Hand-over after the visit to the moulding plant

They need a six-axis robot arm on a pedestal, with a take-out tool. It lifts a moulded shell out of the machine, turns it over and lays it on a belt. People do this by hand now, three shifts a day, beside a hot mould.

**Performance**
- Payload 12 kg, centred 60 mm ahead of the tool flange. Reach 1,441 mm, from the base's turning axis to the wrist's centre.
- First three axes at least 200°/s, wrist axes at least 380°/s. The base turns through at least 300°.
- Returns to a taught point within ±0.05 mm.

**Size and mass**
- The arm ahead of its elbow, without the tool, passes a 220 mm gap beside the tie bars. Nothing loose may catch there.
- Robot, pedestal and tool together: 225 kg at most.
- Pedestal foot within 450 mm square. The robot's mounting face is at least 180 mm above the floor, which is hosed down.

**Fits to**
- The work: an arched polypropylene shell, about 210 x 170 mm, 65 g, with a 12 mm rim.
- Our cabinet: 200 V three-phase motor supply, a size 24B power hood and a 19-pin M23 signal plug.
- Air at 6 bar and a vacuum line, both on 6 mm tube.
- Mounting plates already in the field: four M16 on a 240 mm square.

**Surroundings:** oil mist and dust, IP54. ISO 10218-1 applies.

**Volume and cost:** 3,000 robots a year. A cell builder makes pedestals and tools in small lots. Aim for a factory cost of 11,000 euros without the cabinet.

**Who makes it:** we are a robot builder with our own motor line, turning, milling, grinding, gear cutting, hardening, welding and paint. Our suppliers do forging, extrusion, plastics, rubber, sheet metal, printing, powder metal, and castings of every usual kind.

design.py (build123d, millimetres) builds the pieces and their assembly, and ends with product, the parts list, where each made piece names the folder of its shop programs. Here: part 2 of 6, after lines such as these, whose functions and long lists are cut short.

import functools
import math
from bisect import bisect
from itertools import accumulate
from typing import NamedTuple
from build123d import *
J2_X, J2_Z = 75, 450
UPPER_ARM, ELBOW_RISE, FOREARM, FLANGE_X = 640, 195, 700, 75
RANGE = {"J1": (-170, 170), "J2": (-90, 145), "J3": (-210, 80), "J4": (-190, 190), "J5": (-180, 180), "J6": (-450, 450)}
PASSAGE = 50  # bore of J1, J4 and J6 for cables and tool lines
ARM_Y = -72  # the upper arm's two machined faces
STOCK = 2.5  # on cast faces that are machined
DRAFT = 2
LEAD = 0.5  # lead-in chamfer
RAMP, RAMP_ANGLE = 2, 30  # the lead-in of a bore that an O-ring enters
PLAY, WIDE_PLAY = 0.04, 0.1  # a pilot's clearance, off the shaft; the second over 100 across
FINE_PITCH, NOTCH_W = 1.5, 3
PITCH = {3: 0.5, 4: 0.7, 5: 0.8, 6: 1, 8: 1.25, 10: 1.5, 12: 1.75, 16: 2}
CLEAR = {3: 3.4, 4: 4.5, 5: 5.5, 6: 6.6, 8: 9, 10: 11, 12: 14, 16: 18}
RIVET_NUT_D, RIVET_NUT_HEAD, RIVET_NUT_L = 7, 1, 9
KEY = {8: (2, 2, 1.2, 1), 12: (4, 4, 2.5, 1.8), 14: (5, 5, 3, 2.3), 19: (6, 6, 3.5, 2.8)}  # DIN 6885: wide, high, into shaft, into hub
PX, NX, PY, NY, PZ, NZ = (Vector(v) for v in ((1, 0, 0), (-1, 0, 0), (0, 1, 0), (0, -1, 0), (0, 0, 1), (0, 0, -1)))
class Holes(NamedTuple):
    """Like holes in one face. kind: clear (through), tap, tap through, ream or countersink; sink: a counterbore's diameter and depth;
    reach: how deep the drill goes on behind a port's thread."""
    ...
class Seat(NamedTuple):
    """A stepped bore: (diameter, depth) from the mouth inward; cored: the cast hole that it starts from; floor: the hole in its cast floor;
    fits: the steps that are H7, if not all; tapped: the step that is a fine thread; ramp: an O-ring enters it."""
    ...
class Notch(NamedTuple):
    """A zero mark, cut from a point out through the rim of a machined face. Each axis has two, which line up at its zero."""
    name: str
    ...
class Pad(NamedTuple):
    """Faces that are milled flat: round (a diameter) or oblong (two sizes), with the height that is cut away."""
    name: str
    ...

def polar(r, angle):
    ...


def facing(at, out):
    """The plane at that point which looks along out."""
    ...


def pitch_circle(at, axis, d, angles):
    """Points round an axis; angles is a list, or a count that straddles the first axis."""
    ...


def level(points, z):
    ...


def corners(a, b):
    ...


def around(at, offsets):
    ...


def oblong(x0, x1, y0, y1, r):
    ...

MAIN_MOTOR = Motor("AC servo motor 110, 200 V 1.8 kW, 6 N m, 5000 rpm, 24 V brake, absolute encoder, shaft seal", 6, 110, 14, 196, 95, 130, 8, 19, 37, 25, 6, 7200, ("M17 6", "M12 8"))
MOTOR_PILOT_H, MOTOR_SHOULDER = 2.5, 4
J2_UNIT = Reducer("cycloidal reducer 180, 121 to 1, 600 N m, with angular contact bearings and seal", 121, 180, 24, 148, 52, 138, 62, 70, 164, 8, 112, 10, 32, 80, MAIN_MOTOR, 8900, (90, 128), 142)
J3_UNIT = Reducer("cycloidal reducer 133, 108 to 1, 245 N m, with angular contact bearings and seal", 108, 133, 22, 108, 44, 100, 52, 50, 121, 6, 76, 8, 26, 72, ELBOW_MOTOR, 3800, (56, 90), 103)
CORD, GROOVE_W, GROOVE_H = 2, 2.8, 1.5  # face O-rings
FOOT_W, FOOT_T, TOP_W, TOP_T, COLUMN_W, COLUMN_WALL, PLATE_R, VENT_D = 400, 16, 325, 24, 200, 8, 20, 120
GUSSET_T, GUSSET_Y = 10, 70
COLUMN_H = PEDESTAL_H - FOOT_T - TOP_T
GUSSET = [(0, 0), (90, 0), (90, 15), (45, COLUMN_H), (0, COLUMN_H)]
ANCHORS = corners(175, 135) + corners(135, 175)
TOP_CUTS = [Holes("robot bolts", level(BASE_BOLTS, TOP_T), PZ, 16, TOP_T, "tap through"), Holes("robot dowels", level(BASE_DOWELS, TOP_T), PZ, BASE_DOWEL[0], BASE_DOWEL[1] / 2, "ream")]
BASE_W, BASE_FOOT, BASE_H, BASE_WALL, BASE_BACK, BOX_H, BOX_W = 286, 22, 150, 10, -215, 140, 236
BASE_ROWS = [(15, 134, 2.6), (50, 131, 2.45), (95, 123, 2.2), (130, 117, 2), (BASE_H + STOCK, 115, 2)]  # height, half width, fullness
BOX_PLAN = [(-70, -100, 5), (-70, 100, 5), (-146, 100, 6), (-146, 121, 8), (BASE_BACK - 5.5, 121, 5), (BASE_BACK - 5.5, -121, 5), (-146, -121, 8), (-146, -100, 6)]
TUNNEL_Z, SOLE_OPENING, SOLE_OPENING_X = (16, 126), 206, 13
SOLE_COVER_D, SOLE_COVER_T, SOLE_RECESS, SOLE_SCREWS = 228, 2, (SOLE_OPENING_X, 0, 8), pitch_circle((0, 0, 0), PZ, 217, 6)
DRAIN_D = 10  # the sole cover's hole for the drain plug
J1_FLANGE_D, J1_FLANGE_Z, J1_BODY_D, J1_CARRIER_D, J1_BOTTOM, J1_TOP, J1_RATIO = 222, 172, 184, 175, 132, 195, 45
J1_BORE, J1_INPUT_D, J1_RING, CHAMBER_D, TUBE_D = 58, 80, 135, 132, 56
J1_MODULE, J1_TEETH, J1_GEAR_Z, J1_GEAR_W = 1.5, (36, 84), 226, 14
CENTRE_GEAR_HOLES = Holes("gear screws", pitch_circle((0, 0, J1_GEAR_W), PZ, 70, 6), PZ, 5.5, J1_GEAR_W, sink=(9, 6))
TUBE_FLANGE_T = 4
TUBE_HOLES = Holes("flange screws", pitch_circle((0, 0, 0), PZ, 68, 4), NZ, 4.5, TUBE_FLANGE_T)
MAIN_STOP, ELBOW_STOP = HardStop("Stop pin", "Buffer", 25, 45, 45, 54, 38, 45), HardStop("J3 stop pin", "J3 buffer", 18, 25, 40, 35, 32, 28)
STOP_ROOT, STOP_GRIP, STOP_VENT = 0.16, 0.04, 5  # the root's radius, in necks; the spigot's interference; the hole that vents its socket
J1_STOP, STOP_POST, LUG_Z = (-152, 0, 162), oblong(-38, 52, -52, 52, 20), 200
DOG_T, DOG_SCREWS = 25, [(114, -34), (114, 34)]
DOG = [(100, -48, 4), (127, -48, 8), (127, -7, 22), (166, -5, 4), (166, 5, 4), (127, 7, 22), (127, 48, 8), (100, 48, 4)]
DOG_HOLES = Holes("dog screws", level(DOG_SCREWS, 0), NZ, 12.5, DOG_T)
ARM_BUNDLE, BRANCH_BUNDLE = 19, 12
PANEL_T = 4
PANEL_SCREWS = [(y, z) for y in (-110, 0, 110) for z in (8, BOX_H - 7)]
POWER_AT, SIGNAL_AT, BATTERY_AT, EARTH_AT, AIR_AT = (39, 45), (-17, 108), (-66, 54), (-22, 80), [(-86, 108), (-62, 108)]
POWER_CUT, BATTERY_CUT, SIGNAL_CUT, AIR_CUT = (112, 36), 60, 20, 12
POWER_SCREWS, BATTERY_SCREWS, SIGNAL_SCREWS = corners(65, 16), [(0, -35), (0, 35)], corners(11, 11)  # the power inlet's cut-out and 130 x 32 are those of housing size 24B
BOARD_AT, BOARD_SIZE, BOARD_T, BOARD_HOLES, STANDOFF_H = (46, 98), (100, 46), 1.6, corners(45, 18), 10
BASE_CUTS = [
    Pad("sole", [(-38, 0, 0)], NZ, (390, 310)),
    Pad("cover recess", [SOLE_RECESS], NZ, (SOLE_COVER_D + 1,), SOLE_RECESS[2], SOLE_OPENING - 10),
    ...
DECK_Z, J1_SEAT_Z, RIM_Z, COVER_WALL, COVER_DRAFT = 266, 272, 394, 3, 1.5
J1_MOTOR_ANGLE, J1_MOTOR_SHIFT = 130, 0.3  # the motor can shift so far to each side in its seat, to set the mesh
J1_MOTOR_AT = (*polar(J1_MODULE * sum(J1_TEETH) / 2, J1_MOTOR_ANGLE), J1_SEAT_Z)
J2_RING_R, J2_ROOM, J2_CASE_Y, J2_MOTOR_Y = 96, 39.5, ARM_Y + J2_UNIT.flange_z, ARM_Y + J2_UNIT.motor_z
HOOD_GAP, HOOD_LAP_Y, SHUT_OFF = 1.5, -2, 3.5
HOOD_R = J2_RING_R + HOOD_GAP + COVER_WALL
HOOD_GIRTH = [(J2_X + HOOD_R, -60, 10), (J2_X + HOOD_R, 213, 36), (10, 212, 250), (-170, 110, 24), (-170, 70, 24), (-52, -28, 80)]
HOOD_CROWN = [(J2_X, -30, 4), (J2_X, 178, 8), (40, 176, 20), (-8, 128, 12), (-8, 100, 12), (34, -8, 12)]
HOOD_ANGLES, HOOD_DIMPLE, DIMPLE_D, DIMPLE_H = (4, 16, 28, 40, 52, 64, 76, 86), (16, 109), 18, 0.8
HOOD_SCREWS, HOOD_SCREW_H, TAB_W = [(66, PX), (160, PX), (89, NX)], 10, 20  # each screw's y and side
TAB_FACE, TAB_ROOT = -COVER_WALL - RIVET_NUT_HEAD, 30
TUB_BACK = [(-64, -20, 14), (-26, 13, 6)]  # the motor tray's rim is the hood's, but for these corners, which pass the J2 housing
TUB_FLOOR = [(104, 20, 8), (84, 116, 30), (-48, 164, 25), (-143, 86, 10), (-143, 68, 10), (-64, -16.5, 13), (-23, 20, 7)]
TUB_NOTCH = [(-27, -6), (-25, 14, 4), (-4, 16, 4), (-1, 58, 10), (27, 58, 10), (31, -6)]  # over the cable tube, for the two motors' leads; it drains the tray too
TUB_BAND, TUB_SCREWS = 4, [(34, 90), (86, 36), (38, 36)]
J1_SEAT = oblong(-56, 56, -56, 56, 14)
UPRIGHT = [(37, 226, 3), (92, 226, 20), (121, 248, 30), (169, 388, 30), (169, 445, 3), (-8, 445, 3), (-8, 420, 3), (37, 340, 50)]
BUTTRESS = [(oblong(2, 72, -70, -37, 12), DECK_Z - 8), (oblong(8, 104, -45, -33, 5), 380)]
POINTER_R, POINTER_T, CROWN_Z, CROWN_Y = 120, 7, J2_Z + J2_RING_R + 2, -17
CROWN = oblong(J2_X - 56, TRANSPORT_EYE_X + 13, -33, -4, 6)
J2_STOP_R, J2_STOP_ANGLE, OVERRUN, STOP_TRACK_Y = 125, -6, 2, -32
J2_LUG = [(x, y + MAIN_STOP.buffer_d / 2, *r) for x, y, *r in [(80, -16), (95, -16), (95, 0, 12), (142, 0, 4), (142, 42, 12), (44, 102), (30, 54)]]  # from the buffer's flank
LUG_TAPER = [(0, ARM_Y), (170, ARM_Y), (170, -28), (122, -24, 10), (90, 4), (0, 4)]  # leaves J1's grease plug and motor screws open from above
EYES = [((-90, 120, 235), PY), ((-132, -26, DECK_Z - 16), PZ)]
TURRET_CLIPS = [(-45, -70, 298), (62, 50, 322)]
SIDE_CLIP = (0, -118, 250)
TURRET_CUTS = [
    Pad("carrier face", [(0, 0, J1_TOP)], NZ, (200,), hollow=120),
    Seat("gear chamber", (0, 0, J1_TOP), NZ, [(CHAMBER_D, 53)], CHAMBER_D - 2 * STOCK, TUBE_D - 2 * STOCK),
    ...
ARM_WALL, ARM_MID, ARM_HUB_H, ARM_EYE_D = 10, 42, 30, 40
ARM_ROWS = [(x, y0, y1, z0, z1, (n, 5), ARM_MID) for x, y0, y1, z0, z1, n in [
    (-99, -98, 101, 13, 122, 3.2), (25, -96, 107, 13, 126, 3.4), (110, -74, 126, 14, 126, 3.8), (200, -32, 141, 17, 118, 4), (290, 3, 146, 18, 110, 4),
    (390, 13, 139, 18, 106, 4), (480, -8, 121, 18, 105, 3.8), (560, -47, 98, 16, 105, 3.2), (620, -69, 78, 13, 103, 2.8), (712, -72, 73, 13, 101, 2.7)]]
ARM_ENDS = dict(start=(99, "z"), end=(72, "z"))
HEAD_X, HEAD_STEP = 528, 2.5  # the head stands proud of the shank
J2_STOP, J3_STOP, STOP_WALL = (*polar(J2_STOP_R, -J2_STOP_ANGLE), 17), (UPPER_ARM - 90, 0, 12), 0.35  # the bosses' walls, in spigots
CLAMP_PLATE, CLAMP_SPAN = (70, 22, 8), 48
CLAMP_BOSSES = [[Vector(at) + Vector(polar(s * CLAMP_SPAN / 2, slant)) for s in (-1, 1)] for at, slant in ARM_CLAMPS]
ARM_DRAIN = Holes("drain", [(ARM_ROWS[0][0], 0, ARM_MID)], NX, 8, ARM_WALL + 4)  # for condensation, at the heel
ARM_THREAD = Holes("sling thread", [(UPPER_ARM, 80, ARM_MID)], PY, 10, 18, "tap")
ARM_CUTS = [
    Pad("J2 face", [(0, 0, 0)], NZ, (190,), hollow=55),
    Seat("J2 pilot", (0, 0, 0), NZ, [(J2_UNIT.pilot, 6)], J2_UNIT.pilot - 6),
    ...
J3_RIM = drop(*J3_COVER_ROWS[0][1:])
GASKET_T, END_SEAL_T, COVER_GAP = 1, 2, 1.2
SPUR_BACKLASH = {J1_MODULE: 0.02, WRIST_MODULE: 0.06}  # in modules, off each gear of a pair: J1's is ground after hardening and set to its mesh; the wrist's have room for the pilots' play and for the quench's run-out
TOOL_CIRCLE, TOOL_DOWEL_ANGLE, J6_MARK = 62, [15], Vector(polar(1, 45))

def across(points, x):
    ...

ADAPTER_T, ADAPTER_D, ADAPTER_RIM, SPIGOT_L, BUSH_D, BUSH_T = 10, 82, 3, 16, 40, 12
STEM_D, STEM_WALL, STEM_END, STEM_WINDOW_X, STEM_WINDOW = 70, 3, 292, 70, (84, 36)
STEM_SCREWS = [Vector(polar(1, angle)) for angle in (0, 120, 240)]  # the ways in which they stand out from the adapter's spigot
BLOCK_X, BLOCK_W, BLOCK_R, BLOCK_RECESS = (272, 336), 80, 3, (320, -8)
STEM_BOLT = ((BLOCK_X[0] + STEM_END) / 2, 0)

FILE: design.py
LEFT_X, LEFT_Y, LEFT_Z, LEFT_KNEE, LEFT_SLOPE = (264, 324), (-166, -BLOCK_W / 2), (-25, 35), -124, 24  # the cylinder bracket; its top falls away beyond the knee
RAIL_Y, RAIL_Z, RAIL_W, RAIL_X = 79, -5, 30, (222, 476)
RIGHT_X, RIGHT_Y, RIGHT_Z = (290, 360), (BLOCK_W / 2, 102), (RAIL_Z + RAIL_W / 2, RAIL_Z + RAIL_W / 2 + 15)  # the rail bracket
FOOT_X, FOOT_Y, FOOT_Z = (LEFT_X[1], 376), (-112, -52), (-16, 4)  # the nest block
RIDGE_Y, RIDGE_Z = -111, 35  # of the work
NEST_T, NEST_SCREWS, CUPS = 10, [(x, sum(FOOT_Y) / 2) for x in (346, 366)], [(x, RIDGE_Y) for x in (468, 510)]
NEST_Z, NEST_WASHER = FOOT_Z[0] - NEST_T, (6.4, 12, 1.6)
NEST = [(336, -96, 6), (364, -104, 10), (372, -140, 20), (372, -164, 6), (392, -164, 8), (420, -136, 40), (524, -122, 10), (524, -96, 10), (500, -34, 20), (466, -4, 8), (444, -4, 8), (440, -30, 10), (384, -22, 14), (364, -60, 10), (336, -68, 6)]
VALVE_AT, VALVE_SIZE, VALVE_EDGE = (190, 0, STEM_D / 2 + RIVET_NUT_HEAD), (56, 46, 24), 7
VALVE_SCREWS = [(VALVE_AT[0] + s * 21, 0) for s in (-1, 1)]
LEFT_SLANT = facing((sum(LEFT_X) / 2, LEFT_KNEE, LEFT_Z[1]), PZ.rotate(Axis.X, LEFT_SLOPE))
TOOL_BUNDLE, STEM_CLIP, BLOCK_CLIP, LEFT_CLIP = 24, (126, 0), (297, 23, BLOCK_W / 2), LEFT_SLANT.from_local_coords((20, -12))


class AirCylinder(NamedTuple):
    bore: int
    side: float
    length: float
    holes: float
    screw: int
    rod: float
    thread: int
    pad: float
    pad_screw: int


END_CYLINDER, SIDE_CYLINDER, STROKE, ROD_OUT = AirCylinder(25, 40, 80, 26, 5, 10, 6, 90, 60), AirCylinder(16, 29, 42, 18, 4, 8, 4, 8, 10), 10, 6
JAW_TRAVEL, ANVIL_H = 8, 12  # each pad nips the moulding's rim against an anvil inside it
END_CYLINDER_AT, SIDE_CYLINDER_AT = (LEFT_X[0], -142, RAIL_Z), (454, RAIL_Y - RAIL_W / 2, RAIL_Z - SIDE_CYLINDER.holes / 2)
ANVILS = [(378, -157), (SIDE_CYLINDER_AT[0], -10)]
# The work is an arched shell with a rim. Its back is a barrel about a line along x, and its ridge falls toward both ends.
MOULDING = [(368, -170, 4), (417, -162, 4), (426, -171, 4), (478, -163, 20), (578, -85, 4), (568, -62, 20), (575, -40, 4), (508, 0, 20), (440, 0, 10), (414, -11, 4), (420, -26, 6), (510, -40, 1), (454, -58, 30), (368, -144, 4)]
MOULDING_T, MOULDING_RIM, MOULDING_R = 2.5, 12, 200
RIDGE = [(35, 358), (0, 425, 110), (0, 568, 110), (14, 598)]  # fall, x
CUP_D, CUP_PORT, REST, REST_H = 30, 5, (486, -64), 42  # the cups hold the ridge, and a rubber rest steadies the flank
CUP_H = RIDGE_Z - MOULDING_R + math.sqrt((MOULDING_R - MOULDING_T) ** 2 - (CUP_D / 2) ** 2) - FOOT_Z[0]
ADAPTER_CUTS = [Holes("flange screws", pitch_circle((0, 0, ADAPTER_T + SPIGOT_L), PZ, TOOL_CIRCLE, 6), PZ, 4.5, ADAPTER_T + SPIGOT_L, sink=(8, SPIGOT_L + 4.5)),
                Holes("dowel", pitch_circle((0, 0, 0), PZ, TOOL_CIRCLE, TOOL_DOWEL_ANGLE), NZ, 4, 6.5, "ream"),
                Notch("J6 zero", J6_MARK * (ADAPTER_D / 2 + 1) - PZ * ADAPTER_RIM, NZ, J6_MARK * -8)]
SPIGOT_THREADS = [Holes("stem screw", [way * (STEM_D / 2 - STEM_WALL) + PZ * (ADAPTER_T + SPIGOT_L / 2)], way, 5, STEM_D / 2 - STEM_WALL - BUSH_D / 2 + 0.5, "tap through") for way in STEM_SCREWS]
STEM_HOLES = [Holes("adapter screw", [(out := Plane.YZ.from_local_coords(way)) * STEM_D / 2 + PX * (ADAPTER_T + SPIGOT_L / 2)], out, CLEAR[5], STEM_WALL + 1) for way in STEM_SCREWS]
STEM_CUTS = [Pad("window", [(STEM_WINDOW_X, 0, STEM_D / 2 - 10)], PZ, STEM_WINDOW, 10.5),
             Holes("rivet nuts", level([STEM_CLIP, *VALVE_SCREWS], STEM_D / 2), PZ, RIVET_NUT_D, STEM_WALL + 1),
             *[Holes("cross bolt", [Vector(STEM_BOLT) + out * STEM_D / 2], out, CLEAR[6], STEM_WALL + 1) for out in (PZ, NZ)]]
LEFT_SCREWS, RIGHT_SCREWS, RAIL_SCREWS = [(301, z) for z in (-15, 17)], [(x, sum(RIGHT_Z) / 2) for x in (302, 326)], [(x, RAIL_Y) for x in (314, 350)]
FOOT_SCREWS, LEFT_WALL = [(sum(FOOT_Y) / 2 + s * 17, sum(FOOT_Z) / 2) for s in (-1, 1)], 8
BLOCK_CUTS = [Seat("stem socket", (BLOCK_X[0], 0, 0), NX, [(STEM_D + 0.15, STEM_END - BLOCK_X[0]), (56, BLOCK_X[1] - BLOCK_X[0] - 5)]),
              Pad("recess", [(*BLOCK_RECESS, BLOCK_W / 2 - 5)], PZ, (44, 50), 5),
              Holes("cross bolt", [(*STEM_BOLT, BLOCK_W / 2)], PZ, CLEAR[6], 8), Holes("cross bolt", [(*STEM_BOLT, -BLOCK_W / 2)], NZ, CLEAR[6], 8),
              Holes("clip screw", [BLOCK_CLIP], PZ, 6, 12, "tap"),
              Holes("left bracket", [(x, LEFT_Y[1], z) for x, z in LEFT_SCREWS], NY, 6, 21, "tap through"), Holes("right bracket", [(x, RIGHT_Y[0], z) for x, z in RIGHT_SCREWS], PY, 6, 21, "tap through")]
LEFT_CUTS = [Pad("pocket", [(sum(LEFT_X) / 2 - 2, LEFT_Y[1] - LEFT_WALL - 36, LEFT_Z[1] - 5)], NZ, (48, 72), LEFT_Z[1] - LEFT_Z[0] - 5),
             Holes("cylinder screws", across(around(END_CYLINDER_AT[1:], corners(END_CYLINDER.holes / 2, END_CYLINDER.holes / 2)), LEFT_X[1]), PX, CLEAR[5], LEFT_X[1] - LEFT_X[0], sink=(10, 40)),
             Holes("jaw", across([END_CYLINDER_AT[1:]], LEFT_X[1]), PX, 20, LEFT_X[1] - LEFT_X[0]),
             Holes("nest block", across(FOOT_SCREWS, LEFT_X[1]), PX, 6, LEFT_WALL, "tap through"),
             Holes("stem block", [(x, LEFT_Y[1], z) for x, z in LEFT_SCREWS], PY, CLEAR[6], LEFT_WALL),
             Holes("clip screw", [LEFT_CLIP], LEFT_SLANT.z_dir, 6, 11, "tap")]
RIGHT_CUTS = [Holes("stem block", [(x, RIGHT_Y[1], z) for x, z in RIGHT_SCREWS], PY, CLEAR[6], RIGHT_Y[1] - RIGHT_Y[0]), Holes("rail", level(RAIL_SCREWS, RIGHT_Z[0]), NZ, 6, RIGHT_Z[1] - RIGHT_Z[0], "tap through")]
FOOT_CUTS = [Holes("bracket", across(FOOT_SCREWS, FOOT_X[1]), PX, CLEAR[6], FOOT_X[1] - FOOT_X[0]), Holes("nest", level(NEST_SCREWS, FOOT_Z[0]), NZ, 6, 12, "tap")]
RAIL_CUTS = [Holes("bracket screws", level(RAIL_SCREWS, RAIL_Z - RAIL_W / 2), NZ, CLEAR[6], RAIL_W, sink=(11, 11)),  # their heads pass the slot's lips and bear on the core
             Holes("cylinder screws", [(SIDE_CYLINDER_AT[0] + s * SIDE_CYLINDER.holes / 2, RAIL_Y + RAIL_W / 2, RAIL_Z) for s in (-1, 1)], PY, CLEAR[4], RAIL_W),
             Holes("spare holes", [(x, RAIL_Y, RAIL_Z - RAIL_W / 2) for x in (374, 404)], NZ, 5, RAIL_W)]
NEST_THREADS = Holes("cup ports", level(CUPS, NEST_T), PZ, CUP_PORT, NEST_T, "tap through")
NEST_HOLES = Holes("block, anvil and rest screws", level([*NEST_SCREWS, *ANVILS, REST], NEST_T), PZ, CLEAR[6], NEST_T)


# ---------------------------------------------------------------- lofted bodies
def section(x, y0, y1, z0, z1, n, mid, slope, side):
    """The outline across X at x: y0 to y1 wide at height mid, z0 to z1 high. n: 2 an ellipse, 3 full, 6 nearly square; (above, below) if they differ. Both halves lean in from mid by slope, the draft."""
    y, half, edges = (y0 + y1) / 2, (y1 - y0) / 2, []
    for high, power in zip((z1 - mid, z0 - mid), n if isinstance(n, tuple) else (n, n)):
        if abs(high) < 1e-6:
            edges.append(Edge.make_line((x, y1, mid), (x, y0, mid)))
            continue
        lean = min(slope * abs(high), 0.6 * half)
        turns = [k * math.pi / 400 for k in range(401)]
        rise = [abs(math.sin(t)) ** (2 / power) if 0 < k < 400 else 0 for k, t in enumerate(turns)]
        fine = [Vector(x, y + (half - lean * r) * math.copysign(abs(math.cos(t)) ** (2 / power), math.cos(t)), mid + high * r) for t, r in zip(turns, rise)]
        run = [0, *accumulate((b - a).length for a, b in zip(fine, fine[1:]))]
        spots = [(bisect(run, s := run[-1] * k / 12) - 1, s) for k in range(1, 12)]
        points = [fine[0], *(fine[i] + (fine[i + 1] - fine[i]) * ((s - run[i]) / (run[i + 1] - run[i])) for i, s in spots), fine[-1]]
        ways = [Vector(0, -lean, way * high).normalized() * (run[-1] / 12) for way in (1, -1)]
        edges.append(Edge.make_spline(points, ways, parameters=list(range(13)), scale=False))
    return Wire([edges[side < 0], Edge.make_line((x, y0, mid), (x, y1, mid))] if side else edges)


def rounded(s, depth, how):
    """Rows that close the end s over depth: a "dome", a barrel about "y" or "z" (which narrows at its tip, for draft), or "flat" with an edge of that radius."""
    x, y0, y1, z0, z1, n, mid = s
    y, out = (y0 + y1) / 2, []
    for f in (0.12, 0.2, 0.3, 0.4, 0.5, 0.6, 0.7, 0.8, 0.87, 0.93, 0.97, 0.99, 1):
        fy, fz = {"dome": (f, f), "y": (1, f), "z": (f, 1 - (1 - f) ** 4 * 1.3), "flat": (1, 1)}[how]
        edge = abs(depth) * (1 - f) * (how == "flat")
        out.append((x + depth * (1 - math.sqrt(1 - f * f)), y + (y0 - y) * fy + edge, y + (y1 - y) * fy - edge, mid + (z0 - mid) * fz + edge, mid + (z1 - mid) * fz - edge, n, mid))
    return out


def even(rows):
    """Rows at even steps, on curves that pass through the given ones and never overshoot them: a loft through uneven sections bulges."""
    flat = [(*r[:5], *(r[5] if isinstance(r[5], tuple) else (r[5], r[5])), r[6]) for r in rows]
    steps = [math.hypot(b[0] - a[0], max(abs(v - u) for u, v in zip(a[1:5], b[1:5]))) for a, b in zip(flat, flat[1:])]
    rates = [[(v - u) / h for u, v in zip(a, b)] for a, b, h in zip(flat, flat[1:], steps)]
    slopes = [rates[0], *([2 * p * q / (p + q) if p * q > 0 else 0 for p, q in zip(a, b)] for a, b in zip(rates, rates[1:])), rates[-1]]
    out, count = [], min(max(round(sum(steps) / 15), 20), 40)
    for i in range(count):
        s, k = i * sum(steps) / (count - 1), 0
        while k < len(steps) - 1 and s > steps[k]:
            s, k = s - steps[k], k + 1
        t, h = s / steps[k], steps[k]
        r = [(1 + 2 * t) * (1 - t) ** 2 * a + t * (1 - t) ** 2 * h * p + t * t * (3 - 2 * t) * b + t * t * (t - 1) * h * q for a, b, p, q in zip(flat[k], flat[k + 1], slopes[k], slopes[k + 1])]
        out.append((*r[:5], (r[5], r[6]), r[7]))
    return out


def laid(rows, wall, start, end, past):
    rows = [(*r[:5], r[5] if len(r) > 5 else 2.5, r[6] if len(r) > 6 else (r[3] + r[4]) / 2) for r in rows]
    if wall:
        slope = lambda k, i: (rows[min(k + 1, len(rows) - 1)][i] - rows[max(k - 1, 0)][i]) / (rows[min(k + 1, len(rows) - 1)][0] - rows[max(k - 1, 0)][0])
        rows = [(r[0], *(r[i] + wall * math.hypot(1, slope(k, i)) * (1 if i % 2 else -1) for i in range(1, 5)), *r[5:]) for k, r in enumerate(rows)]
    for way, how in ((1, start), (-1, end)):
        first, rest = (rows[0], rows[1:]) if way > 0 else (rows[-1], rows[-2::-1])
        first = (first[0] + way * (wall if how else -past * bool(wall)), *first[1:])
        rows = ((rounded(first, way * max(how[0] - wall, 1), how[1]) if how else [first]) + rest)[::way]
    return even(rows)


def body(rows, wall=0.0, start=None, end=None, side=0, past=1.0, draft=1.5, at=Plane.XY):
    """A smooth solid along X through rows (x, y0, y1, z0, z1, n, mid); n and mid may be left off; mid = z0 (a flat bottom) is for solid bodies with square or dome ends only.
    start, end: (depth, "dome", "y", "z" or "flat") closes that end inside the first or last x, round or with an edge radius, and the next row lies further in than depth; None cuts it square and leaves it open.
    With wall: the room inside, which runs past an open end. side: 1 or -1 gives only what lies above or below mid; a room then reaches 1 past it, so that a half shell is the one less the other. at: where X, Y and Z lie."""
    rows = [(*r[:6], r[6] - side * bool(wall)) for r in laid(rows, wall, start, end, past)]
    near = [(rows[max(k - 1, 0)], rows[min(k + 1, len(rows) - 1)]) for k in range(len(rows))]
    steep = [min(math.hypot(1, max(abs(b[1] - a[1]), abs(b[2] - a[2])) / (b[0] - a[0])), 4) for a, b in near]
    return Solid.make_loft([at * section(*r, math.tan(math.radians(draft)) * s, side) for r, s in zip(rows, steep)])


# ---------------------------------------------------------------- sketches and features
def bends(points):
    """For each corner (x, y, radius): where its arc starts, its middle, where it ends, and the radius (positive to the left)."""
    out = []
    for before, here, after in zip(points[-1:] + points[:-1], points, points[1:] + points[:1]):
        p, r = Vector(here[:2]), here[2] if len(here) > 2 else 0
        u, v = (Vector(before[:2]) - p).normalized(), (Vector(after[:2]) - p).normalized()
        half = math.radians(u.get_angle(v)) / 2
        out.append((p + u * (r / math.tan(half)), p + (u + v).normalized() * (r / math.sin(half) - r), p + v * (r / math.tan(half)), math.copysign(r, v.cross(u).Z)) if r else (p, p, p, 0))
    return out


def outline(points, on=Plane.XY):
    """A sketch through corners (x, y) or (x, y, radius)."""
    arcs, edges = bends(list(points)), []
    for (a, m, b, r), following in zip(arcs, arcs[1:] + arcs[:1]):
        edges += [Edge.make_three_point_arc(a, m, b)] if r else []
        edges += [Edge.make_line(b, following[0])] if (following[0] - b).length > 1e-5 else []
    return on * Face(Wire(edges))


def inset(points, by):
    """The same corners, moved inward."""
    turn = math.copysign(1, sum(a[0] * b[1] - b[0] * a[1] for a, b in zip(points, points[1:] + points[:1])))
    out = []
    for before, here, after in zip(points[-1:] + points[:-1], points, points[1:] + points[:1]):
        p = Vector(here[:2])
        u, v = (p - Vector(before[:2])).normalized(), (Vector(after[:2]) - p).normalized()
        q = p + PZ.cross(u + v) * (turn * by / (1 + u.dot(v)))
        out.append((q.X, q.Y, *(r and max(r - by * turn * math.copysign(1, u.cross(v).Z), 1) for r in here[2:])))
    return out


def lean(height, angle=DRAFT):
    return abs(height) * math.tan(math.radians(angle))


def slab(points, z0, z1, on=Plane.XY, mode=Mode.ADD):
    extrude(outline(points, on.offset(z0)), z1 - z0, dir=on.z_dir, mode=mode)


def drafted(points, z0, z1, on=Plane.XY, angle=DRAFT, mode=Mode.ADD):
    """A block that narrows from z0 to z1."""
    loft([outline(points, on.offset(z0)), outline(inset(points, lean(z1 - z0, angle)), on.offset(z1))], ruled=True, mode=mode)


def spun(profile, on=Plane.XY, mode=Mode.ADD):
    """A profile of (radius, height) or (radius, height, fillet), revolved about the plane's normal."""
    revolve(outline(profile, Plane(on.origin, x_dir=on.x_dir, z_dir=-on.y_dir)), Axis(on.origin, on.z_dir), mode=mode)


def disc(d, z0, z1, on=Plane.XY, bore=0, mode=Mode.ADD):
    spun([(bore / 2, z0), (d / 2, z0), (d / 2, z1), (bore / 2, z1)], on, mode)


def boss(at, out, d, height, angle=5):
    """A cast or moulded boss whose top lies at that point."""
    spun([(0, 0), (d / 2, 0), (d / 2 + lean(height, angle), -height), (0, -height)], facing(at, out))


def chamfered(steps):
    """A turned profile from (diameter, z) or (diameter, z, chamfer)."""
    points, out = [Vector(s[0] / 2, s[1]) for s in steps], []
    for k, (p, step) in enumerate(zip(points, steps)):
        out += [p + (points[(k + way) % len(points)] - p).normalized() * step[2] for way in (-1, 1)] if len(step) > 2 else [p]
    return [(round(p.X, 4), round(p.Y, 4)) for p in out]


def bush(bore, d, z0, z1):
    return chamfered([(bore, z0, 0.3), (d, z0, 0.3), (d, z1, 0.3), (bore, z1, 0.3)])


def drilled(holes):
    """The drill of a hole, and the depth of its full diameter."""
    if holes.kind.startswith("tap"):
        return round(holes.d - PITCH[holes.d] + 0.01, 1), holes.reach or holes.depth + (2 * PITCH[holes.d] if holes.kind == "tap" else 0)
    return (holes.d - 0.2, holes.depth + 1) if holes.kind == "ream" else (holes.d, holes.depth)


def lead_in(seat):
    """The length of a seat's lead-in, and its angle to the axis."""
    return (RAMP, RAMP_ANGLE) if seat.ramp else (LEAD, 45)


def machine(*cuts):
    """Cuts pads, seats, holes and notches out of the part that is being built."""
    for cut in cuts:
        if isinstance(cut, Notch):
            r = NOTCH_W / 2
            slab(oblong(-r, cut.run.length + r, -r, r, r), -cut.depth, LEAD, Plane(cut.at, cut.run, cut.out), Mode.SUBTRACT)
            continue
        with BuildPart(mode=Mode.PRIVATE) as tool:
            if isinstance(cut, Pad) and len(cut.size) == 1:
                disc(cut.size[0], 0, cut.high)
            elif isinstance(cut, Pad):
                slab([(x, y, 10) for x, y in corners(cut.size[0] / 2, cut.size[1] / 2)], 0, cut.high)
            elif isinstance(cut, Seat):
                r, tops = cut.steps[0][0] / 2, [lead_in(cut)[0]] + [depth for _, depth in cut.steps]
                spun([(0, 0), (r + lean(*lead_in(cut)), 0), *[(d / 2, -z) for (d, depth), top in zip(cut.steps, tops) for z in (top, depth)], (0, -tops[-1])])
            else:
                r, (drill, deep) = cut.d / 2, drilled(cut)
                mouth = [(cut.sink[0] / 2, 0), *([] if cut.kind == "countersink" else [(cut.sink[0] / 2, -cut.sink[1])]), (r, -cut.sink[1])] if cut.sink else []
                point = [(drill / 2, -cut.depth), (drill / 2, -deep), (0, -deep - lean(drill / 2, 20))] if cut.kind in ("tap", "ream") else [(0, -deep)]
                spun([(0, LEAD), ((mouth or [(r,)])[0][0], LEAD), *mouth, (r, -cut.depth), *point])
        add([facing(p, cut.out) * tool.part.solid() for p in ([cut.at] if isinstance(cut, Seat) else cut.at)], mode=Mode.SUBTRACT)


def spur(module, teeth):
    """An involute gear's sketch, 20 degrees, with a tooth on +x."""
    pitch = module * teeth / 2
    base, root, tip = pitch * math.cos(math.radians(20)), pitch - 1.25 * module, pitch + module
    involute = lambda r: math.degrees(math.tan(math.acos(base / r)) - math.acos(base / r))
    low = max(base, root)
    flank = [(r, math.degrees((math.pi / 2 - SPUR_BACKLASH[module]) * module / 2 / pitch) + involute(pitch) - involute(r)) for r in (low, low + 0.4 * (tip - low), tip)]
    edges = []
    for k in range(teeth):
        a, step = k * 360 / teeth, 360 / teeth
        up, down = [polar(r, a - w) for r, w in flank], [polar(r, a + w) for r, w in flank[::-1]]
        foot = flank[0][1]
        edges += [Edge.make_line(polar(root, a - foot), up[0])] if root < base else []
        edges += [Edge.make_three_point_arc(*up), Edge.make_three_point_arc(up[2], polar(tip, a), down[0]), Edge.make_three_point_arc(*down)]
        edges += [Edge.make_line(down[2], polar(root, a + foot))] if root < base else []
        edges += [Edge.make_three_point_arc(polar(root, a + foot), polar(root, a + step / 2), polar(root, a + step - foot))]
    return Face(Wire(edges))


def hub_keyway(shaft, z0, z1):
    wide, _, _, deep = KEY[shaft]
    slab(oblong(0, shaft / 2 + deep, -wide / 2, wide / 2, 0), z0, z1, mode=Mode.SUBTRACT)


def shaft_keyway(shaft, z, length):
    wide, high, deep, _ = KEY[shaft]
    slab(oblong(-wide / 2, wide / 2, z - length / 2, z + length / 2, wide / 2), shaft / 2 - deep, shaft / 2 + high, Plane.YZ, Mode.SUBTRACT)


def hexagon(flats, sides=6):
    return [polar(flats / 2 / math.cos(math.pi / sides), (k + 0.5) * 360 / sides) for k in range(sides)]


def ring_groove(bore, z, way):
    """The groove of a face O-ring, in a face at z that looks up (1) or down (-1)."""
    disc(bore + CORD + GROOVE_W, z, z - way * GROOVE_H, bore=bore + CORD - GROOVE_W, mode=Mode.SUBTRACT)


# ---------------------------------------------------------------- pedestal
def make_pedestal_foot():
    with BuildPart() as foot:
        with BuildSketch():
            RectangleRounded(FOOT_W, FOOT_W, PLATE_R)
            Circle(VENT_D / 2, mode=Mode.SUBTRACT)
            with Locations(ANCHORS):
                Circle(8, mode=Mode.SUBTRACT)
        extrude(amount=FOOT_T)
    return foot.part


def make_pedestal_column():
    with BuildPart() as column:
        with BuildSketch():
            RectangleRounded(COLUMN_W, COLUMN_W, 2 * COLUMN_WALL)
            RectangleRounded(COLUMN_W - 2 * COLUMN_WALL, COLUMN_W - 2 * COLUMN_WALL, COLUMN_WALL, mode=Mode.SUBTRACT)
        extrude(amount=COLUMN_H)
    return column.part


def make_pedestal_gusset():
    with BuildPart() as gusset:
        slab(GUSSET, 0, GUSSET_T)
    return gusset.part


def make_pedestal_top():
    with BuildPart() as top:
        with BuildSketch():
            RectangleRounded(TOP_W, TOP_W, PLATE_R)
            Circle(VENT_D / 2, mode=Mode.SUBTRACT)
        extrude(amount=TOP_T)
        machine(*TOP_CUTS)
    return top.part


# ---------------------------------------------------------------- base
UPWARD = Plane((0, 0, 0), x_dir=PZ, z_dir=PX)


@functools.cache
def base_room():
    """The hollow of the base, with its three openings."""
    with BuildPart() as room:
        add(body([(min(z + 1, 124), BASE_WALL - w, w - BASE_WALL, BASE_WALL - w, w - BASE_WALL, n) for z, w, n in BASE_ROWS[:4]], draft=0, at=UPWARD))
        disc(J1_BODY_D - 2 * STOCK, 30, BASE_H + 10)
        disc(SOLE_OPENING, -10, 20, Plane((SOLE_OPENING_X, 0, 0)))
        slab(oblong(-86, 86, TUNNEL_Z[0], TUNNEL_Z[1] - 6, 10), -40, -160, Plane.YZ)
        slab(oblong(-102, 102, *TUNNEL_Z, 6), -158, BASE_BACK - 12, Plane.YZ)
        spun([(0, -6), (29, -6, 4), (39, 12), (0, 12)], Plane(Vector(J1_STOP) - PZ * MAIN_STOP.socket), Mode.SUBTRACT)  # under the stop's socket
    return room.part


@functools.cache
def base_outside():
    with BuildPart() as base:
        drafted([(x, y, 24) for x, y in corners(BASE_W / 2, BASE_W / 2)], -STOCK, BASE_FOOT)
        fillet(base.edges().group_by(Axis.Z)[-1], 3)
        with BuildPart() as box:
            drafted(BOX_PLAN, -STOCK, BOX_H, angle=1.5)
            fillet(box.edges().group_by(Axis.Z)[-1], 0.9)
        add(body([(z, -w, w, -w, w, n) for z, w, n in BASE_ROWS], draft=0, at=UPWARD))
        fillet(base.edges(Select.NEW), 6)
        for turn in (0, 90, 270):  # a pair of ribs on each free side
            for y in (-62, 62):
                on = Plane.XY.rotated((0, 0, turn))
                loft([outline(oblong(100, 139, y - 9, y + 9, 6), on.offset(BASE_FOOT - 2)), outline(oblong(84, 99, y - 6, y + 6, 4), on.offset(126))])
        drafted(around(J1_STOP, STOP_POST), BOX_H - 6, J1_STOP[2] + STOCK)
        fillet(base.edges(Select.NEW), 3)
    return base.part


def make_base():
    with BuildPart() as base:
        add(base_outside())
        add(base_room(), mode=Mode.SUBTRACT)
        machine(*BASE_CUTS)
    return base.part


def stop_pin_profile(stop):
    seat = stop.spigot + STOP_GRIP
    foot, tip = chamfered([(0, -stop.socket), (seat, -stop.socket, 1), (seat, 0)]), chamfered([(stop.neck, 0), (stop.neck, stop.free, 1), (0, stop.free)])
    return [*foot, (stop.neck / 2, 0, round(STOP_ROOT * stop.neck)), *tip[1:]]


def stop_pin(stop):
    with BuildPart() as pin:
        spun(stop_pin_profile(stop))
    return pin.part


def make_stop_pin():
    return stop_pin(MAIN_STOP)


def make_j3_stop_pin():
    return stop_pin(ELBOW_STOP)


def make_j1_stop_dog():
    """Its nose meets the J1 buffer from either side."""
    with BuildPart() as dog:
        slab(DOG, 0, DOG_T)
        machine(DOG_HOLES)
    return dog.part


def make_sole_cover():
    """Shuts the base from below, and holds its drain plug; the J1 cable coil glides on it."""
    with BuildPart() as cover:
        with BuildSketch():
            Circle(SOLE_COVER_D / 2)
            Circle(DRAIN_D / 2, mode=Mode.SUBTRACT)
            with Locations(SOLE_SCREWS):
                Circle(CLEAR[4] / 2, mode=Mode.SUBTRACT)
        extrude(amount=SOLE_COVER_T)
    return cover.part


PANEL_THREADS = [Holes("housing and earth screws", level(around(POWER_AT, POWER_SCREWS) + around(BATTERY_AT, BATTERY_SCREWS) + [EARTH_AT], 0), NZ, 4, PANEL_T, "tap through"),
                 Holes("socket and standoffs", level(around(SIGNAL_AT, SIGNAL_SCREWS) + around(BOARD_AT, BOARD_HOLES), 0), NZ, 3, PANEL_T, "tap through")]

def make_connector_plate():
    with BuildPart() as plate:
        with BuildSketch():
            with Locations((0, BOX_H / 2 + 0.5)):
                RectangleRounded(BOX_W, BOX_H - 1, 5)
            with Locations(POWER_AT):
                RectangleRounded(*POWER_CUT, 2, mode=Mode.SUBTRACT)
            with Locations(BATTERY_AT):
                RectangleRounded(BATTERY_CUT, BATTERY_CUT, 4, mode=Mode.SUBTRACT)
            for places, d in (([SIGNAL_AT], SIGNAL_CUT + 0.4), (AIR_AT, AIR_CUT + 0.4), (PANEL_SCREWS, CLEAR[5])):
                with Locations(places):
                    Circle(d / 2, mode=Mode.SUBTRACT)
        extrude(amount=PANEL_T)
        machine(*PANEL_THREADS)
    return plate.part


def make_plate_gasket():
    with BuildPart() as gasket:
        with BuildSketch():
            with Locations((0, BOX_H / 2 + 0.5)):
                RectangleRounded(BOX_W, BOX_H - 1, 5)
            add(outline(oblong(-102, 102, *TUNNEL_Z, 6)), mode=Mode.SUBTRACT)
            with Locations(PANEL_SCREWS):
                Circle(CLEAR[5] / 2, mode=Mode.SUBTRACT)
        extrude(amount=GASKET_T)
    return gasket.part


def make_encoder_board():
    with BuildPart() as board:
        with BuildSketch():
            Rectangle(*BOARD_SIZE)
            with Locations(BOARD_HOLES):
                Circle(1.6, mode=Mode.SUBTRACT)
        extrude(amount=BOARD_T)
    return board.part


# ---------------------------------------------------------------- turret
J2_AXIS, J1_MOTOR_AXIS = facing((J2_X, 0, J2_Z), PY), Plane((*J1_MOTOR_AT[:2], 0), x_dir=polar(1, J1_MOTOR_ANGLE))
GIRTH_Z = J2_Z + polar(HOOD_R, HOOD_ANGLES[0])[1]
HOOD_RIM = inset(HOOD_GIRTH, -lean(GIRTH_Z - RIM_Z, COVER_DRAFT))
TUB_RIM = [(HOOD_RIM[0][0], TUB_BACK[-1][1], 6), *HOOD_RIM[1:-1], *TUB_BACK]
TABS = [Plane((max(x * side.X for x, *_ in HOOD_RIM) * side.X, y, RIM_Z), side, PZ) for y, side in HOOD_SCREWS]
HOOD_HOLES = [Holes("screw", [tab.from_local_coords((-lean(HOOD_SCREW_H, COVER_DRAFT), 0, HOOD_SCREW_H))], tab.x_dir.rotate(Axis((0, 0, 0), tab.y_dir), -COVER_DRAFT), CLEAR[5], COVER_WALL + 1) for tab in TABS]
TAB_HOLES = [Holes("rivet nut", [h.at[0] - h.out * (COVER_WALL + RIVET_NUT_HEAD)], h.out, RIVET_NUT_D, COVER_WALL + 1) for h in HOOD_HOLES]


@functools.cache
def hood_body(wall=0):
    """The hood's outside, or with a wall the room in it."""
    girth, rings = inset(HOOD_GIRTH, wall), []
    for angle in HOOD_ANGLES:
        out, up = polar(1, angle)
        share, z = 1 - out / polar(1, HOOD_ANGLES[0])[0], J2_Z + (HOOD_R - wall) * up
        rings.append(outline([tuple(a + (b - a) * share for a, b in zip(*pair)) for pair in zip(girth, HOOD_CROWN)], Plane.XY.offset(z)))
    with BuildPart() as hood:
        loft([outline(inset(HOOD_RIM, wall), Plane.XY.offset(RIM_Z)), rings[0]], ruled=True)
        loft(rings)
        spun([(0, -DIMPLE_H), (DIMPLE_D / 2 + wall, -DIMPLE_H), (DIMPLE_D / 2 + wall + 1, DIMPLE_H), (0, DIMPLE_H)], Plane((*HOOD_DIMPLE, z)), Mode.SUBTRACT)
    return hood.part


@functools.cache
def hood_saddle():
    """What the hood leaves free over the J2 housing's crown."""
    with BuildPart() as saddle:
        drafted(oblong(CROWN[0][0] - HOOD_GAP, 250, -150, HOOD_LAP_Y, 0), CROWN_Z + 5, RIM_Z - 5, angle=SHUT_OFF)
    return saddle.part


def hood_notches():
    """The hood's edge follows the J2 housing's flank and the rear stop lug."""
    r, x = J2_RING_R + HOOD_GAP, CROWN[0][0] - HOOD_GAP
    with BuildPart() as notches:
        disc(2 * r, ARM_Y, J2_MOTOR_Y + 2 * STOCK, J2_AXIS)
        slab(oblong(-100, x + 1, -100, 100, 0), J2_Z, CROWN_Z, mode=Mode.INTERSECT)
        slab([(J2_X - r, J2_Z), (J2_X - r - 4, RIM_Z - 5), (J2_X, RIM_Z - 5), (J2_X, CROWN_Z + 5), (x, CROWN_Z + 5), (x - 1, CROWN_Z - 24)], 12, -ARM_Y, Plane.XZ)
        slab([(-68, RIM_Z - 5), (-66, 414, 4), (-20, 422), (-20, RIM_Z - 5)], 8, -ARM_Y, Plane.XZ)
    return notches.part


def make_turret_hood():
    with BuildPart() as hood:
        add(hood_body())
        add(hood_body(COVER_WALL), mode=Mode.SUBTRACT)
        add([hood_saddle(), hood_notches()], mode=Mode.SUBTRACT)
        machine(*HOOD_HOLES)
    return hood.part


@functools.cache
def tub_body(wall=0):
    """The motor tray's outside, or with a wall the room in it."""
    with BuildPart() as tub:
        loft([outline(inset(TUB_FLOOR, 0.85 * wall), Plane.XY.offset(DECK_Z + wall)), *[outline(inset(TUB_RIM, wall + lean(down, COVER_DRAFT)), Plane.XY.offset(RIM_Z - down)) for down in (TUB_BAND, 0)]], ruled=True)
        fillet(tub.edges().group_by(Axis.Z)[0], 5 - wall)
    return tub.part


@functools.cache
def tub_tabs():
    """They stand up inside the hood's rim, and carry its rivet nuts."""
    with BuildPart() as tabs:
        for tab in TABS:
            drafted(oblong(TAB_FACE - COVER_WALL, 4, -TAB_W / 2, TAB_W / 2, 0), 0, -TAB_ROOT, tab, -COVER_DRAFT)
        add(tub_body(COVER_WALL / 2), mode=Mode.INTERSECT)
        for tab in TABS:
            drafted(oblong(TAB_FACE - COVER_WALL, TAB_FACE, -TAB_W / 2, TAB_W / 2, 0), 0, 2 * HOOD_SCREW_H, tab, COVER_DRAFT)
    return tabs.part


@functools.cache
def tub_openings():
    with BuildPart() as openings:
        drafted(inset(J1_SEAT, -1), DECK_Z - 1, J1_SEAT_Z, J1_MOTOR_AXIS, SHUT_OFF)
        for (x, y, *_), d in [(TURRET_CLIPS[1], 33), *[(at, CLEAR[5]) for at in TUB_SCREWS]]:
            disc(d, -1, COVER_WALL + 1, Plane((x, y, DECK_Z)))
        slab(TUB_NOTCH, 0, -TUBE_D / 2 - 2, Plane((0, 0, DECK_Z), PX, NY.rotate(Axis.X, SHUT_OFF)))
        for tab in TABS:  # a flute cores out each tab's root
            drafted(oblong(TAB_FACE, 4, COVER_WALL - TAB_W / 2, TAB_W / 2 - COVER_WALL, 0), 0, -TAB_ROOT, tab, -COVER_DRAFT)
    return openings.part


def make_motor_tray():
    with BuildPart() as tray:
        add(tub_body())
        add(tub_body(COVER_WALL), mode=Mode.SUBTRACT)
        add(tub_tabs())
        add(tub_openings(), mode=Mode.SUBTRACT)
        machine(*TAB_HOLES)
    return tray.part


@functools.cache
def turret_casting():
    with BuildPart() as turret:
        spun([(0, J1_TOP - STOCK), (91, J1_TOP - STOCK), (93, 215, 20), (100, 240, 20), (101, DECK_Z), (0, DECK_Z)])  # neck
        upright = extrude(outline(UPRIGHT, Plane.XZ.offset(-7)), 3 - J2_CASE_Y, dir=NY)
        buttress = loft([outline(points, Plane.XY.offset(z)) for points, z in BUTTRESS], ruled=True)
        for post in (upright, buttress):
            with BuildPart() as blend:  # round its foot, as far as the deck goes
                disc(300, DECK_Z - 50, DECK_Z)
                add(post)
                fillet(blend.faces().filter_by(Plane.XY).sort_by_distance((0, 0, DECK_Z))[0].inner_wires()[0].edges(), 7)
                disc(200, DECK_Z - 2, DECK_Z + 12, mode=Mode.INTERSECT)
        spun([(0, 212), (38, 212, 6), (44, 246, 8), (73, 253, 4), (75, DECK_Z), (0, DECK_Z)], Plane((*J1_MOTOR_AT[:2], 0)))  # pinion case
        drafted(J1_SEAT, DECK_Z, J1_SEAT_Z + STOCK, J1_MOTOR_AXIS)
        spun([(0, J2_CASE_Y - STOCK), (J2_RING_R - 4, J2_CASE_Y - STOCK), (J2_RING_R, J2_CASE_Y + 6, 8), (J2_RING_R, J2_MOTOR_Y + STOCK, 2), (0, J2_MOTOR_Y + STOCK)], J2_AXIS)
        slab(CROWN, CROWN_Z - 24, CROWN_Z + STOCK)
        ends = [end + J2_STOP_ANGLE + way * OVERRUN for end, way in zip(RANGE["J2"], (-1, 1))]
        spokes = [PZ.rotate(Axis.Y, end) for end in ends]
        track = oblong(J2_STOP_R - MAIN_STOP.buffer_d / 2 - 3, J2_STOP_R + MAIN_STOP.buffer_d / 2 + 5, ARM_Y, STOP_TRACK_Y, 3)  # room for the J2 buffer
        revolve(outline(track, Plane(J2_AXIS.origin, spokes[0], spokes[0].cross(PY))), Axis(J2_AXIS.origin, PY), ends[1] - ends[0] + 12, mode=Mode.SUBTRACT)  # on into the front lug
        for spoke, way in zip(spokes, (-1, 1)):  # the lugs that it meets
            with BuildPart():
                slab(J2_LUG, way * (J2_CASE_Y - STOCK), way * J2_MOTOR_Y, Plane(J2_AXIS.origin, spoke, PY * way))
                spun(LUG_TAPER, J2_AXIS, Mode.INTERSECT)
        drafted(oblong(78, 131, -51, 51, 8), DECK_Z, LUG_Z + DOG_T - STOCK)  # carries the J1 stop dog
        slab(oblong(-POINTER_R, -80, -7, 7, 3), LUG_Z, LUG_Z + POINTER_T)  # carries the J1 zero mark
        for at, height in zip(TURRET_CLIPS, (38, 60)):
            boss(at, PZ, 20, height)
        slab(oblong(-14, 14, SIDE_CLIP[1] - 12, -90, 10), SIDE_CLIP[2] - 20, SIDE_CLIP[2])
        fillet(turret.edges(Select.NEW), 6)
        boss(*EYES[0], 26, 36)
        slab([(-148, -42, 14), (-70, -42), (-70, -10), (-148, -10, 14)], EYES[1][0][2] - 28, EYES[1][0][2])
        fillet(turret.edges(Select.NEW), 6)
        spun([(0, 185), (CHAMBER_D / 2 - STOCK, 185), (CHAMBER_D / 2 - STOCK, J1_TOP + 53 - STOCK), (TUBE_D / 2 - STOCK, J1_TOP + 53 - STOCK), (TUBE_D / 2 - STOCK, DECK_Z), (34, DECK_Z), (36, 280), (0, 280)], mode=Mode.SUBTRACT)
        disc(58, 225, 280, Plane((*J1_MOTOR_AT[:2], 0)), mode=Mode.SUBTRACT)
        disc(J2_UNIT.body_d - 2 * STOCK, J2_CASE_Y - 5, J2_CASE_Y + J2_ROOM - STOCK, J2_AXIS, mode=Mode.SUBTRACT)
        disc(MAIN_MOTOR.pilot - 2 * STOCK, -20, 20, J2_AXIS, mode=Mode.SUBTRACT)
    return turret.part


def make_turret():
    with BuildPart() as turret:
        add(turret_casting())
        machine(*TURRET_CUTS)
    return turret.part


COLLAR_H, TUBE_SEAL_T = 12, 12  # the tube stands above the deck, and a seal shuts its mouth
TUBE_L = DECK_Z + COLLAR_H - J1_BOTTOM + TUBE_FLANGE_T
TUBE_SEAL_HOLES = {"arm": (polar(9, 225), ARM_BUNDLE - 1), "shoulder": (polar(13, 45), BRANCH_BUNDLE - 1)}
TUBE_RINGS, SMALL_CORD, SMALL_GROOVE = (20, TUBE_L - COLLAR_H - 9), 1.5, (2.2, 1.15)
TUBE_PROFILE = chamfered([(PASSAGE, 0, 2), (78, 0, LEAD), (78, TUBE_FLANGE_T), (TUBE_D - 0.1, TUBE_FLANGE_T), (TUBE_D - 0.1, TUBE_L, 1), (PASSAGE, TUBE_L, 1)])


def make_cable_tube():
    with BuildPart() as tube:
        spun(TUBE_PROFILE)
        for z in TUBE_RINGS:
            disc(TUBE_D + 1, z - SMALL_GROOVE[0] / 2, z + SMALL_GROOVE[0] / 2, bore=TUBE_D - 2 * SMALL_GROOVE[1], mode=Mode.SUBTRACT)
        machine(TUBE_HOLES)
    return tube.part


def make_tube_seal():
    """Soft rubber, squeezed into the tube's mouth. It is slit to each hole, and grips the two bundles."""
    with BuildPart() as seal:
        with BuildSketch():
            Circle(PASSAGE / 2 + 1.5)
            for at, d in TUBE_SEAL_HOLES.values():
                with Locations(at):
                    Circle(d / 2, mode=Mode.SUBTRACT)
        extrude(amount=TUBE_SEAL_T)
    return seal.part


def tip_d(module, teeth):
    return module * (teeth + 2)


def hob(module, teeth, z0, z1):
    """Cuts the teeth into a turned blank."""
    gaps = Face(Wire.make_circle(tip_d(module, teeth) / 2 + 2), [spur(module, teeth).outer_wire()])
    extrude(Plane.XY.offset(z0) * gaps, z1 - z0, dir=PZ, mode=Mode.SUBTRACT)


CENTRE_GEAR_D, J1_PINION_D = tip_d(J1_MODULE, J1_TEETH[1]), tip_d(J1_MODULE, J1_TEETH[0])
CENTRE_GEAR_PROFILE = chamfered([(J1_BORE, 0), (J1_INPUT_D + PLAY, 0), (J1_INPUT_D + PLAY, -3, LEAD), (90, -3, LEAD), (90, 0), (CENTRE_GEAR_D, 0), (CENTRE_GEAR_D, J1_GEAR_W), (J1_BORE, J1_GEAR_W, LEAD)])
J1_PINION_Z = (J1_SEAT_Z - J1_GEAR_Z - J1_GEAR_W - 1, J1_SEAT_Z - J1_GEAR_Z + 1)
J1_PINION_PROFILE = chamfered([(19, MOTOR_SHOULDER, LEAD), (36, MOTOR_SHOULDER, 1), (36, J1_PINION_Z[0]), (J1_PINION_D, J1_PINION_Z[0]), (J1_PINION_D, J1_PINION_Z[1]), (26, J1_PINION_Z[1], LEAD), (26, MAIN_MOTOR.reach + 0.5), (19, MAIN_MOTOR.reach + 0.5)])


def make_j1_centre_gear():
    with BuildPart() as gear:
        spun(CENTRE_GEAR_PROFILE)
        hob(J1_MODULE, J1_TEETH[1], 0, J1_GEAR_W)
        machine(CENTRE_GEAR_HOLES)
    return gear.part


def make_j1_pinion():
    with BuildPart() as pinion:
        spun(J1_PINION_PROFILE)
        hob(J1_MODULE, J1_TEETH[0], *J1_PINION_Z)
        hub_keyway(MAIN_MOTOR.shaft, 0, J1_PINION_Z[1])
    return pinion.part


# ---------------------------------------------------------------- upper arm
@functools.cache
def upper_arm_outside():
    with BuildPart() as arm:
        add(body(ARM_ROWS, **ARM_ENDS))
        for at in sum(CLAMP_BOSSES, []):
            boss(at + PZ * STOCK, PZ, 18, 32, 8)
            fillet(arm.edges(Select.NEW), 6)
        with BuildPart():
            add(body(ARM_ROWS, -HEAD_STEP, **ARM_ENDS))
            slab([(HEAD_X + 4, 0), (HEAD_X, ARM_MID), (HEAD_X + 8, 130), (UPPER_ARM + 90, 130), (UPPER_ARM + 90, 0)], -200, 200, Plane.XZ, Mode.INTERSECT)
        for x, unit in ((UPPER_ARM, J3_UNIT), (0, J2_UNIT)):
            boss((x, 0, -STOCK), NZ, unit.flange_d - 1, ARM_HUB_H + STOCK, 4)
        fillet(arm.edges(Select.NEW), 3)
        for stop, at in ((MAIN_STOP, J2_STOP), (ELBOW_STOP, J3_STOP)):
            boss(Vector(at) - PZ * STOCK, NZ, stop.spigot + 6, 10, 30)
        boss(ARM_THREAD.at[0], PY, 24, 12, 20)
    return arm.part


@functools.cache
def upper_arm_room():
    """The hollow, with the thick floors for the bolts left standing, and its three openings."""
    with BuildPart() as room:
        add(body(ARM_ROWS, ARM_WALL, **ARM_ENDS))
        for x0, x1 in ((-140, 195), (UPPER_ARM - 145, UPPER_ARM + 120)):
            drafted(oblong(x0, x1, -200, 200, 0), 10, ARM_HUB_H, angle=45, mode=Mode.SUBTRACT)
        for at in sum(CLAMP_BOSSES, []):
            spun([(0, -22), (7, -22), (18, 0), (0, 0)], Plane(at), Mode.SUBTRACT)
        for stop, at in ((MAIN_STOP, J2_STOP), (ELBOW_STOP, J3_STOP)):  # bosses round the stop pins
            r = (0.5 + STOP_WALL) * stop.spigot
            spun([(0, 0), (r + 6, 0), (r - 2, stop.socket + 8, 8), (0, stop.socket + 8)], Plane(at), Mode.SUBTRACT)
        spun([(0, 0), (17, 0), (12, -30, 5), (0, -30)], facing(ARM_THREAD.at[0], PY), Mode.SUBTRACT)  # keeps the sling thread blind
        for x, unit in ((0, J2_UNIT), (UPPER_ARM, J3_UNIT)):
            disc(unit.pilot - 6, -STOCK - 1, ARM_MID + 5, Plane((x, 0, 0)))
        spun([(0, 80), (ARM_EYE_D / 2, 80), (ARM_EYE_D / 2, 97), (ARM_EYE_D / 2 + 8, 106), (0, 106)], Plane((UPPER_ARM, 0, 0)))
    return room.part


def make_upper_arm():
    with BuildPart() as arm:
        add(upper_arm_outside())
        add(upper_arm_room(), mode=Mode.SUBTRACT)
        machine(*ARM_CUTS, ARM_THREAD, ARM_DRAIN)
    return arm.part


CLAMP_THREAD = Holes("clip screw", [(0, 0, CLAMP_PLATE[2])], PZ, 6, CLAMP_PLATE[2], "tap through")
CLAMP_HOLES = Holes("plate screws", [(s * CLAMP_SPAN / 2, 0, CLAMP_PLATE[2]) for s in (-1, 1)], PZ, CLEAR[6], CLAMP_PLATE[2])


def make_clamp_plate():
    with BuildPart() as plate:
        with BuildSketch():
            RectangleRounded(*CLAMP_PLATE[:2], 5)
        extrude(amount=CLAMP_PLATE[2])
        machine(CLAMP_THREAD, CLAMP_HOLES)
    return plate.part


# ---------------------------------------------------------------- elbow
J4_AXIS, J3_AXIS = facing((0, 0, ELBOW_RISE), PX), facing((0, 0, 0), PY)
J3_PAD = inset(J3_RIM, -1.5)
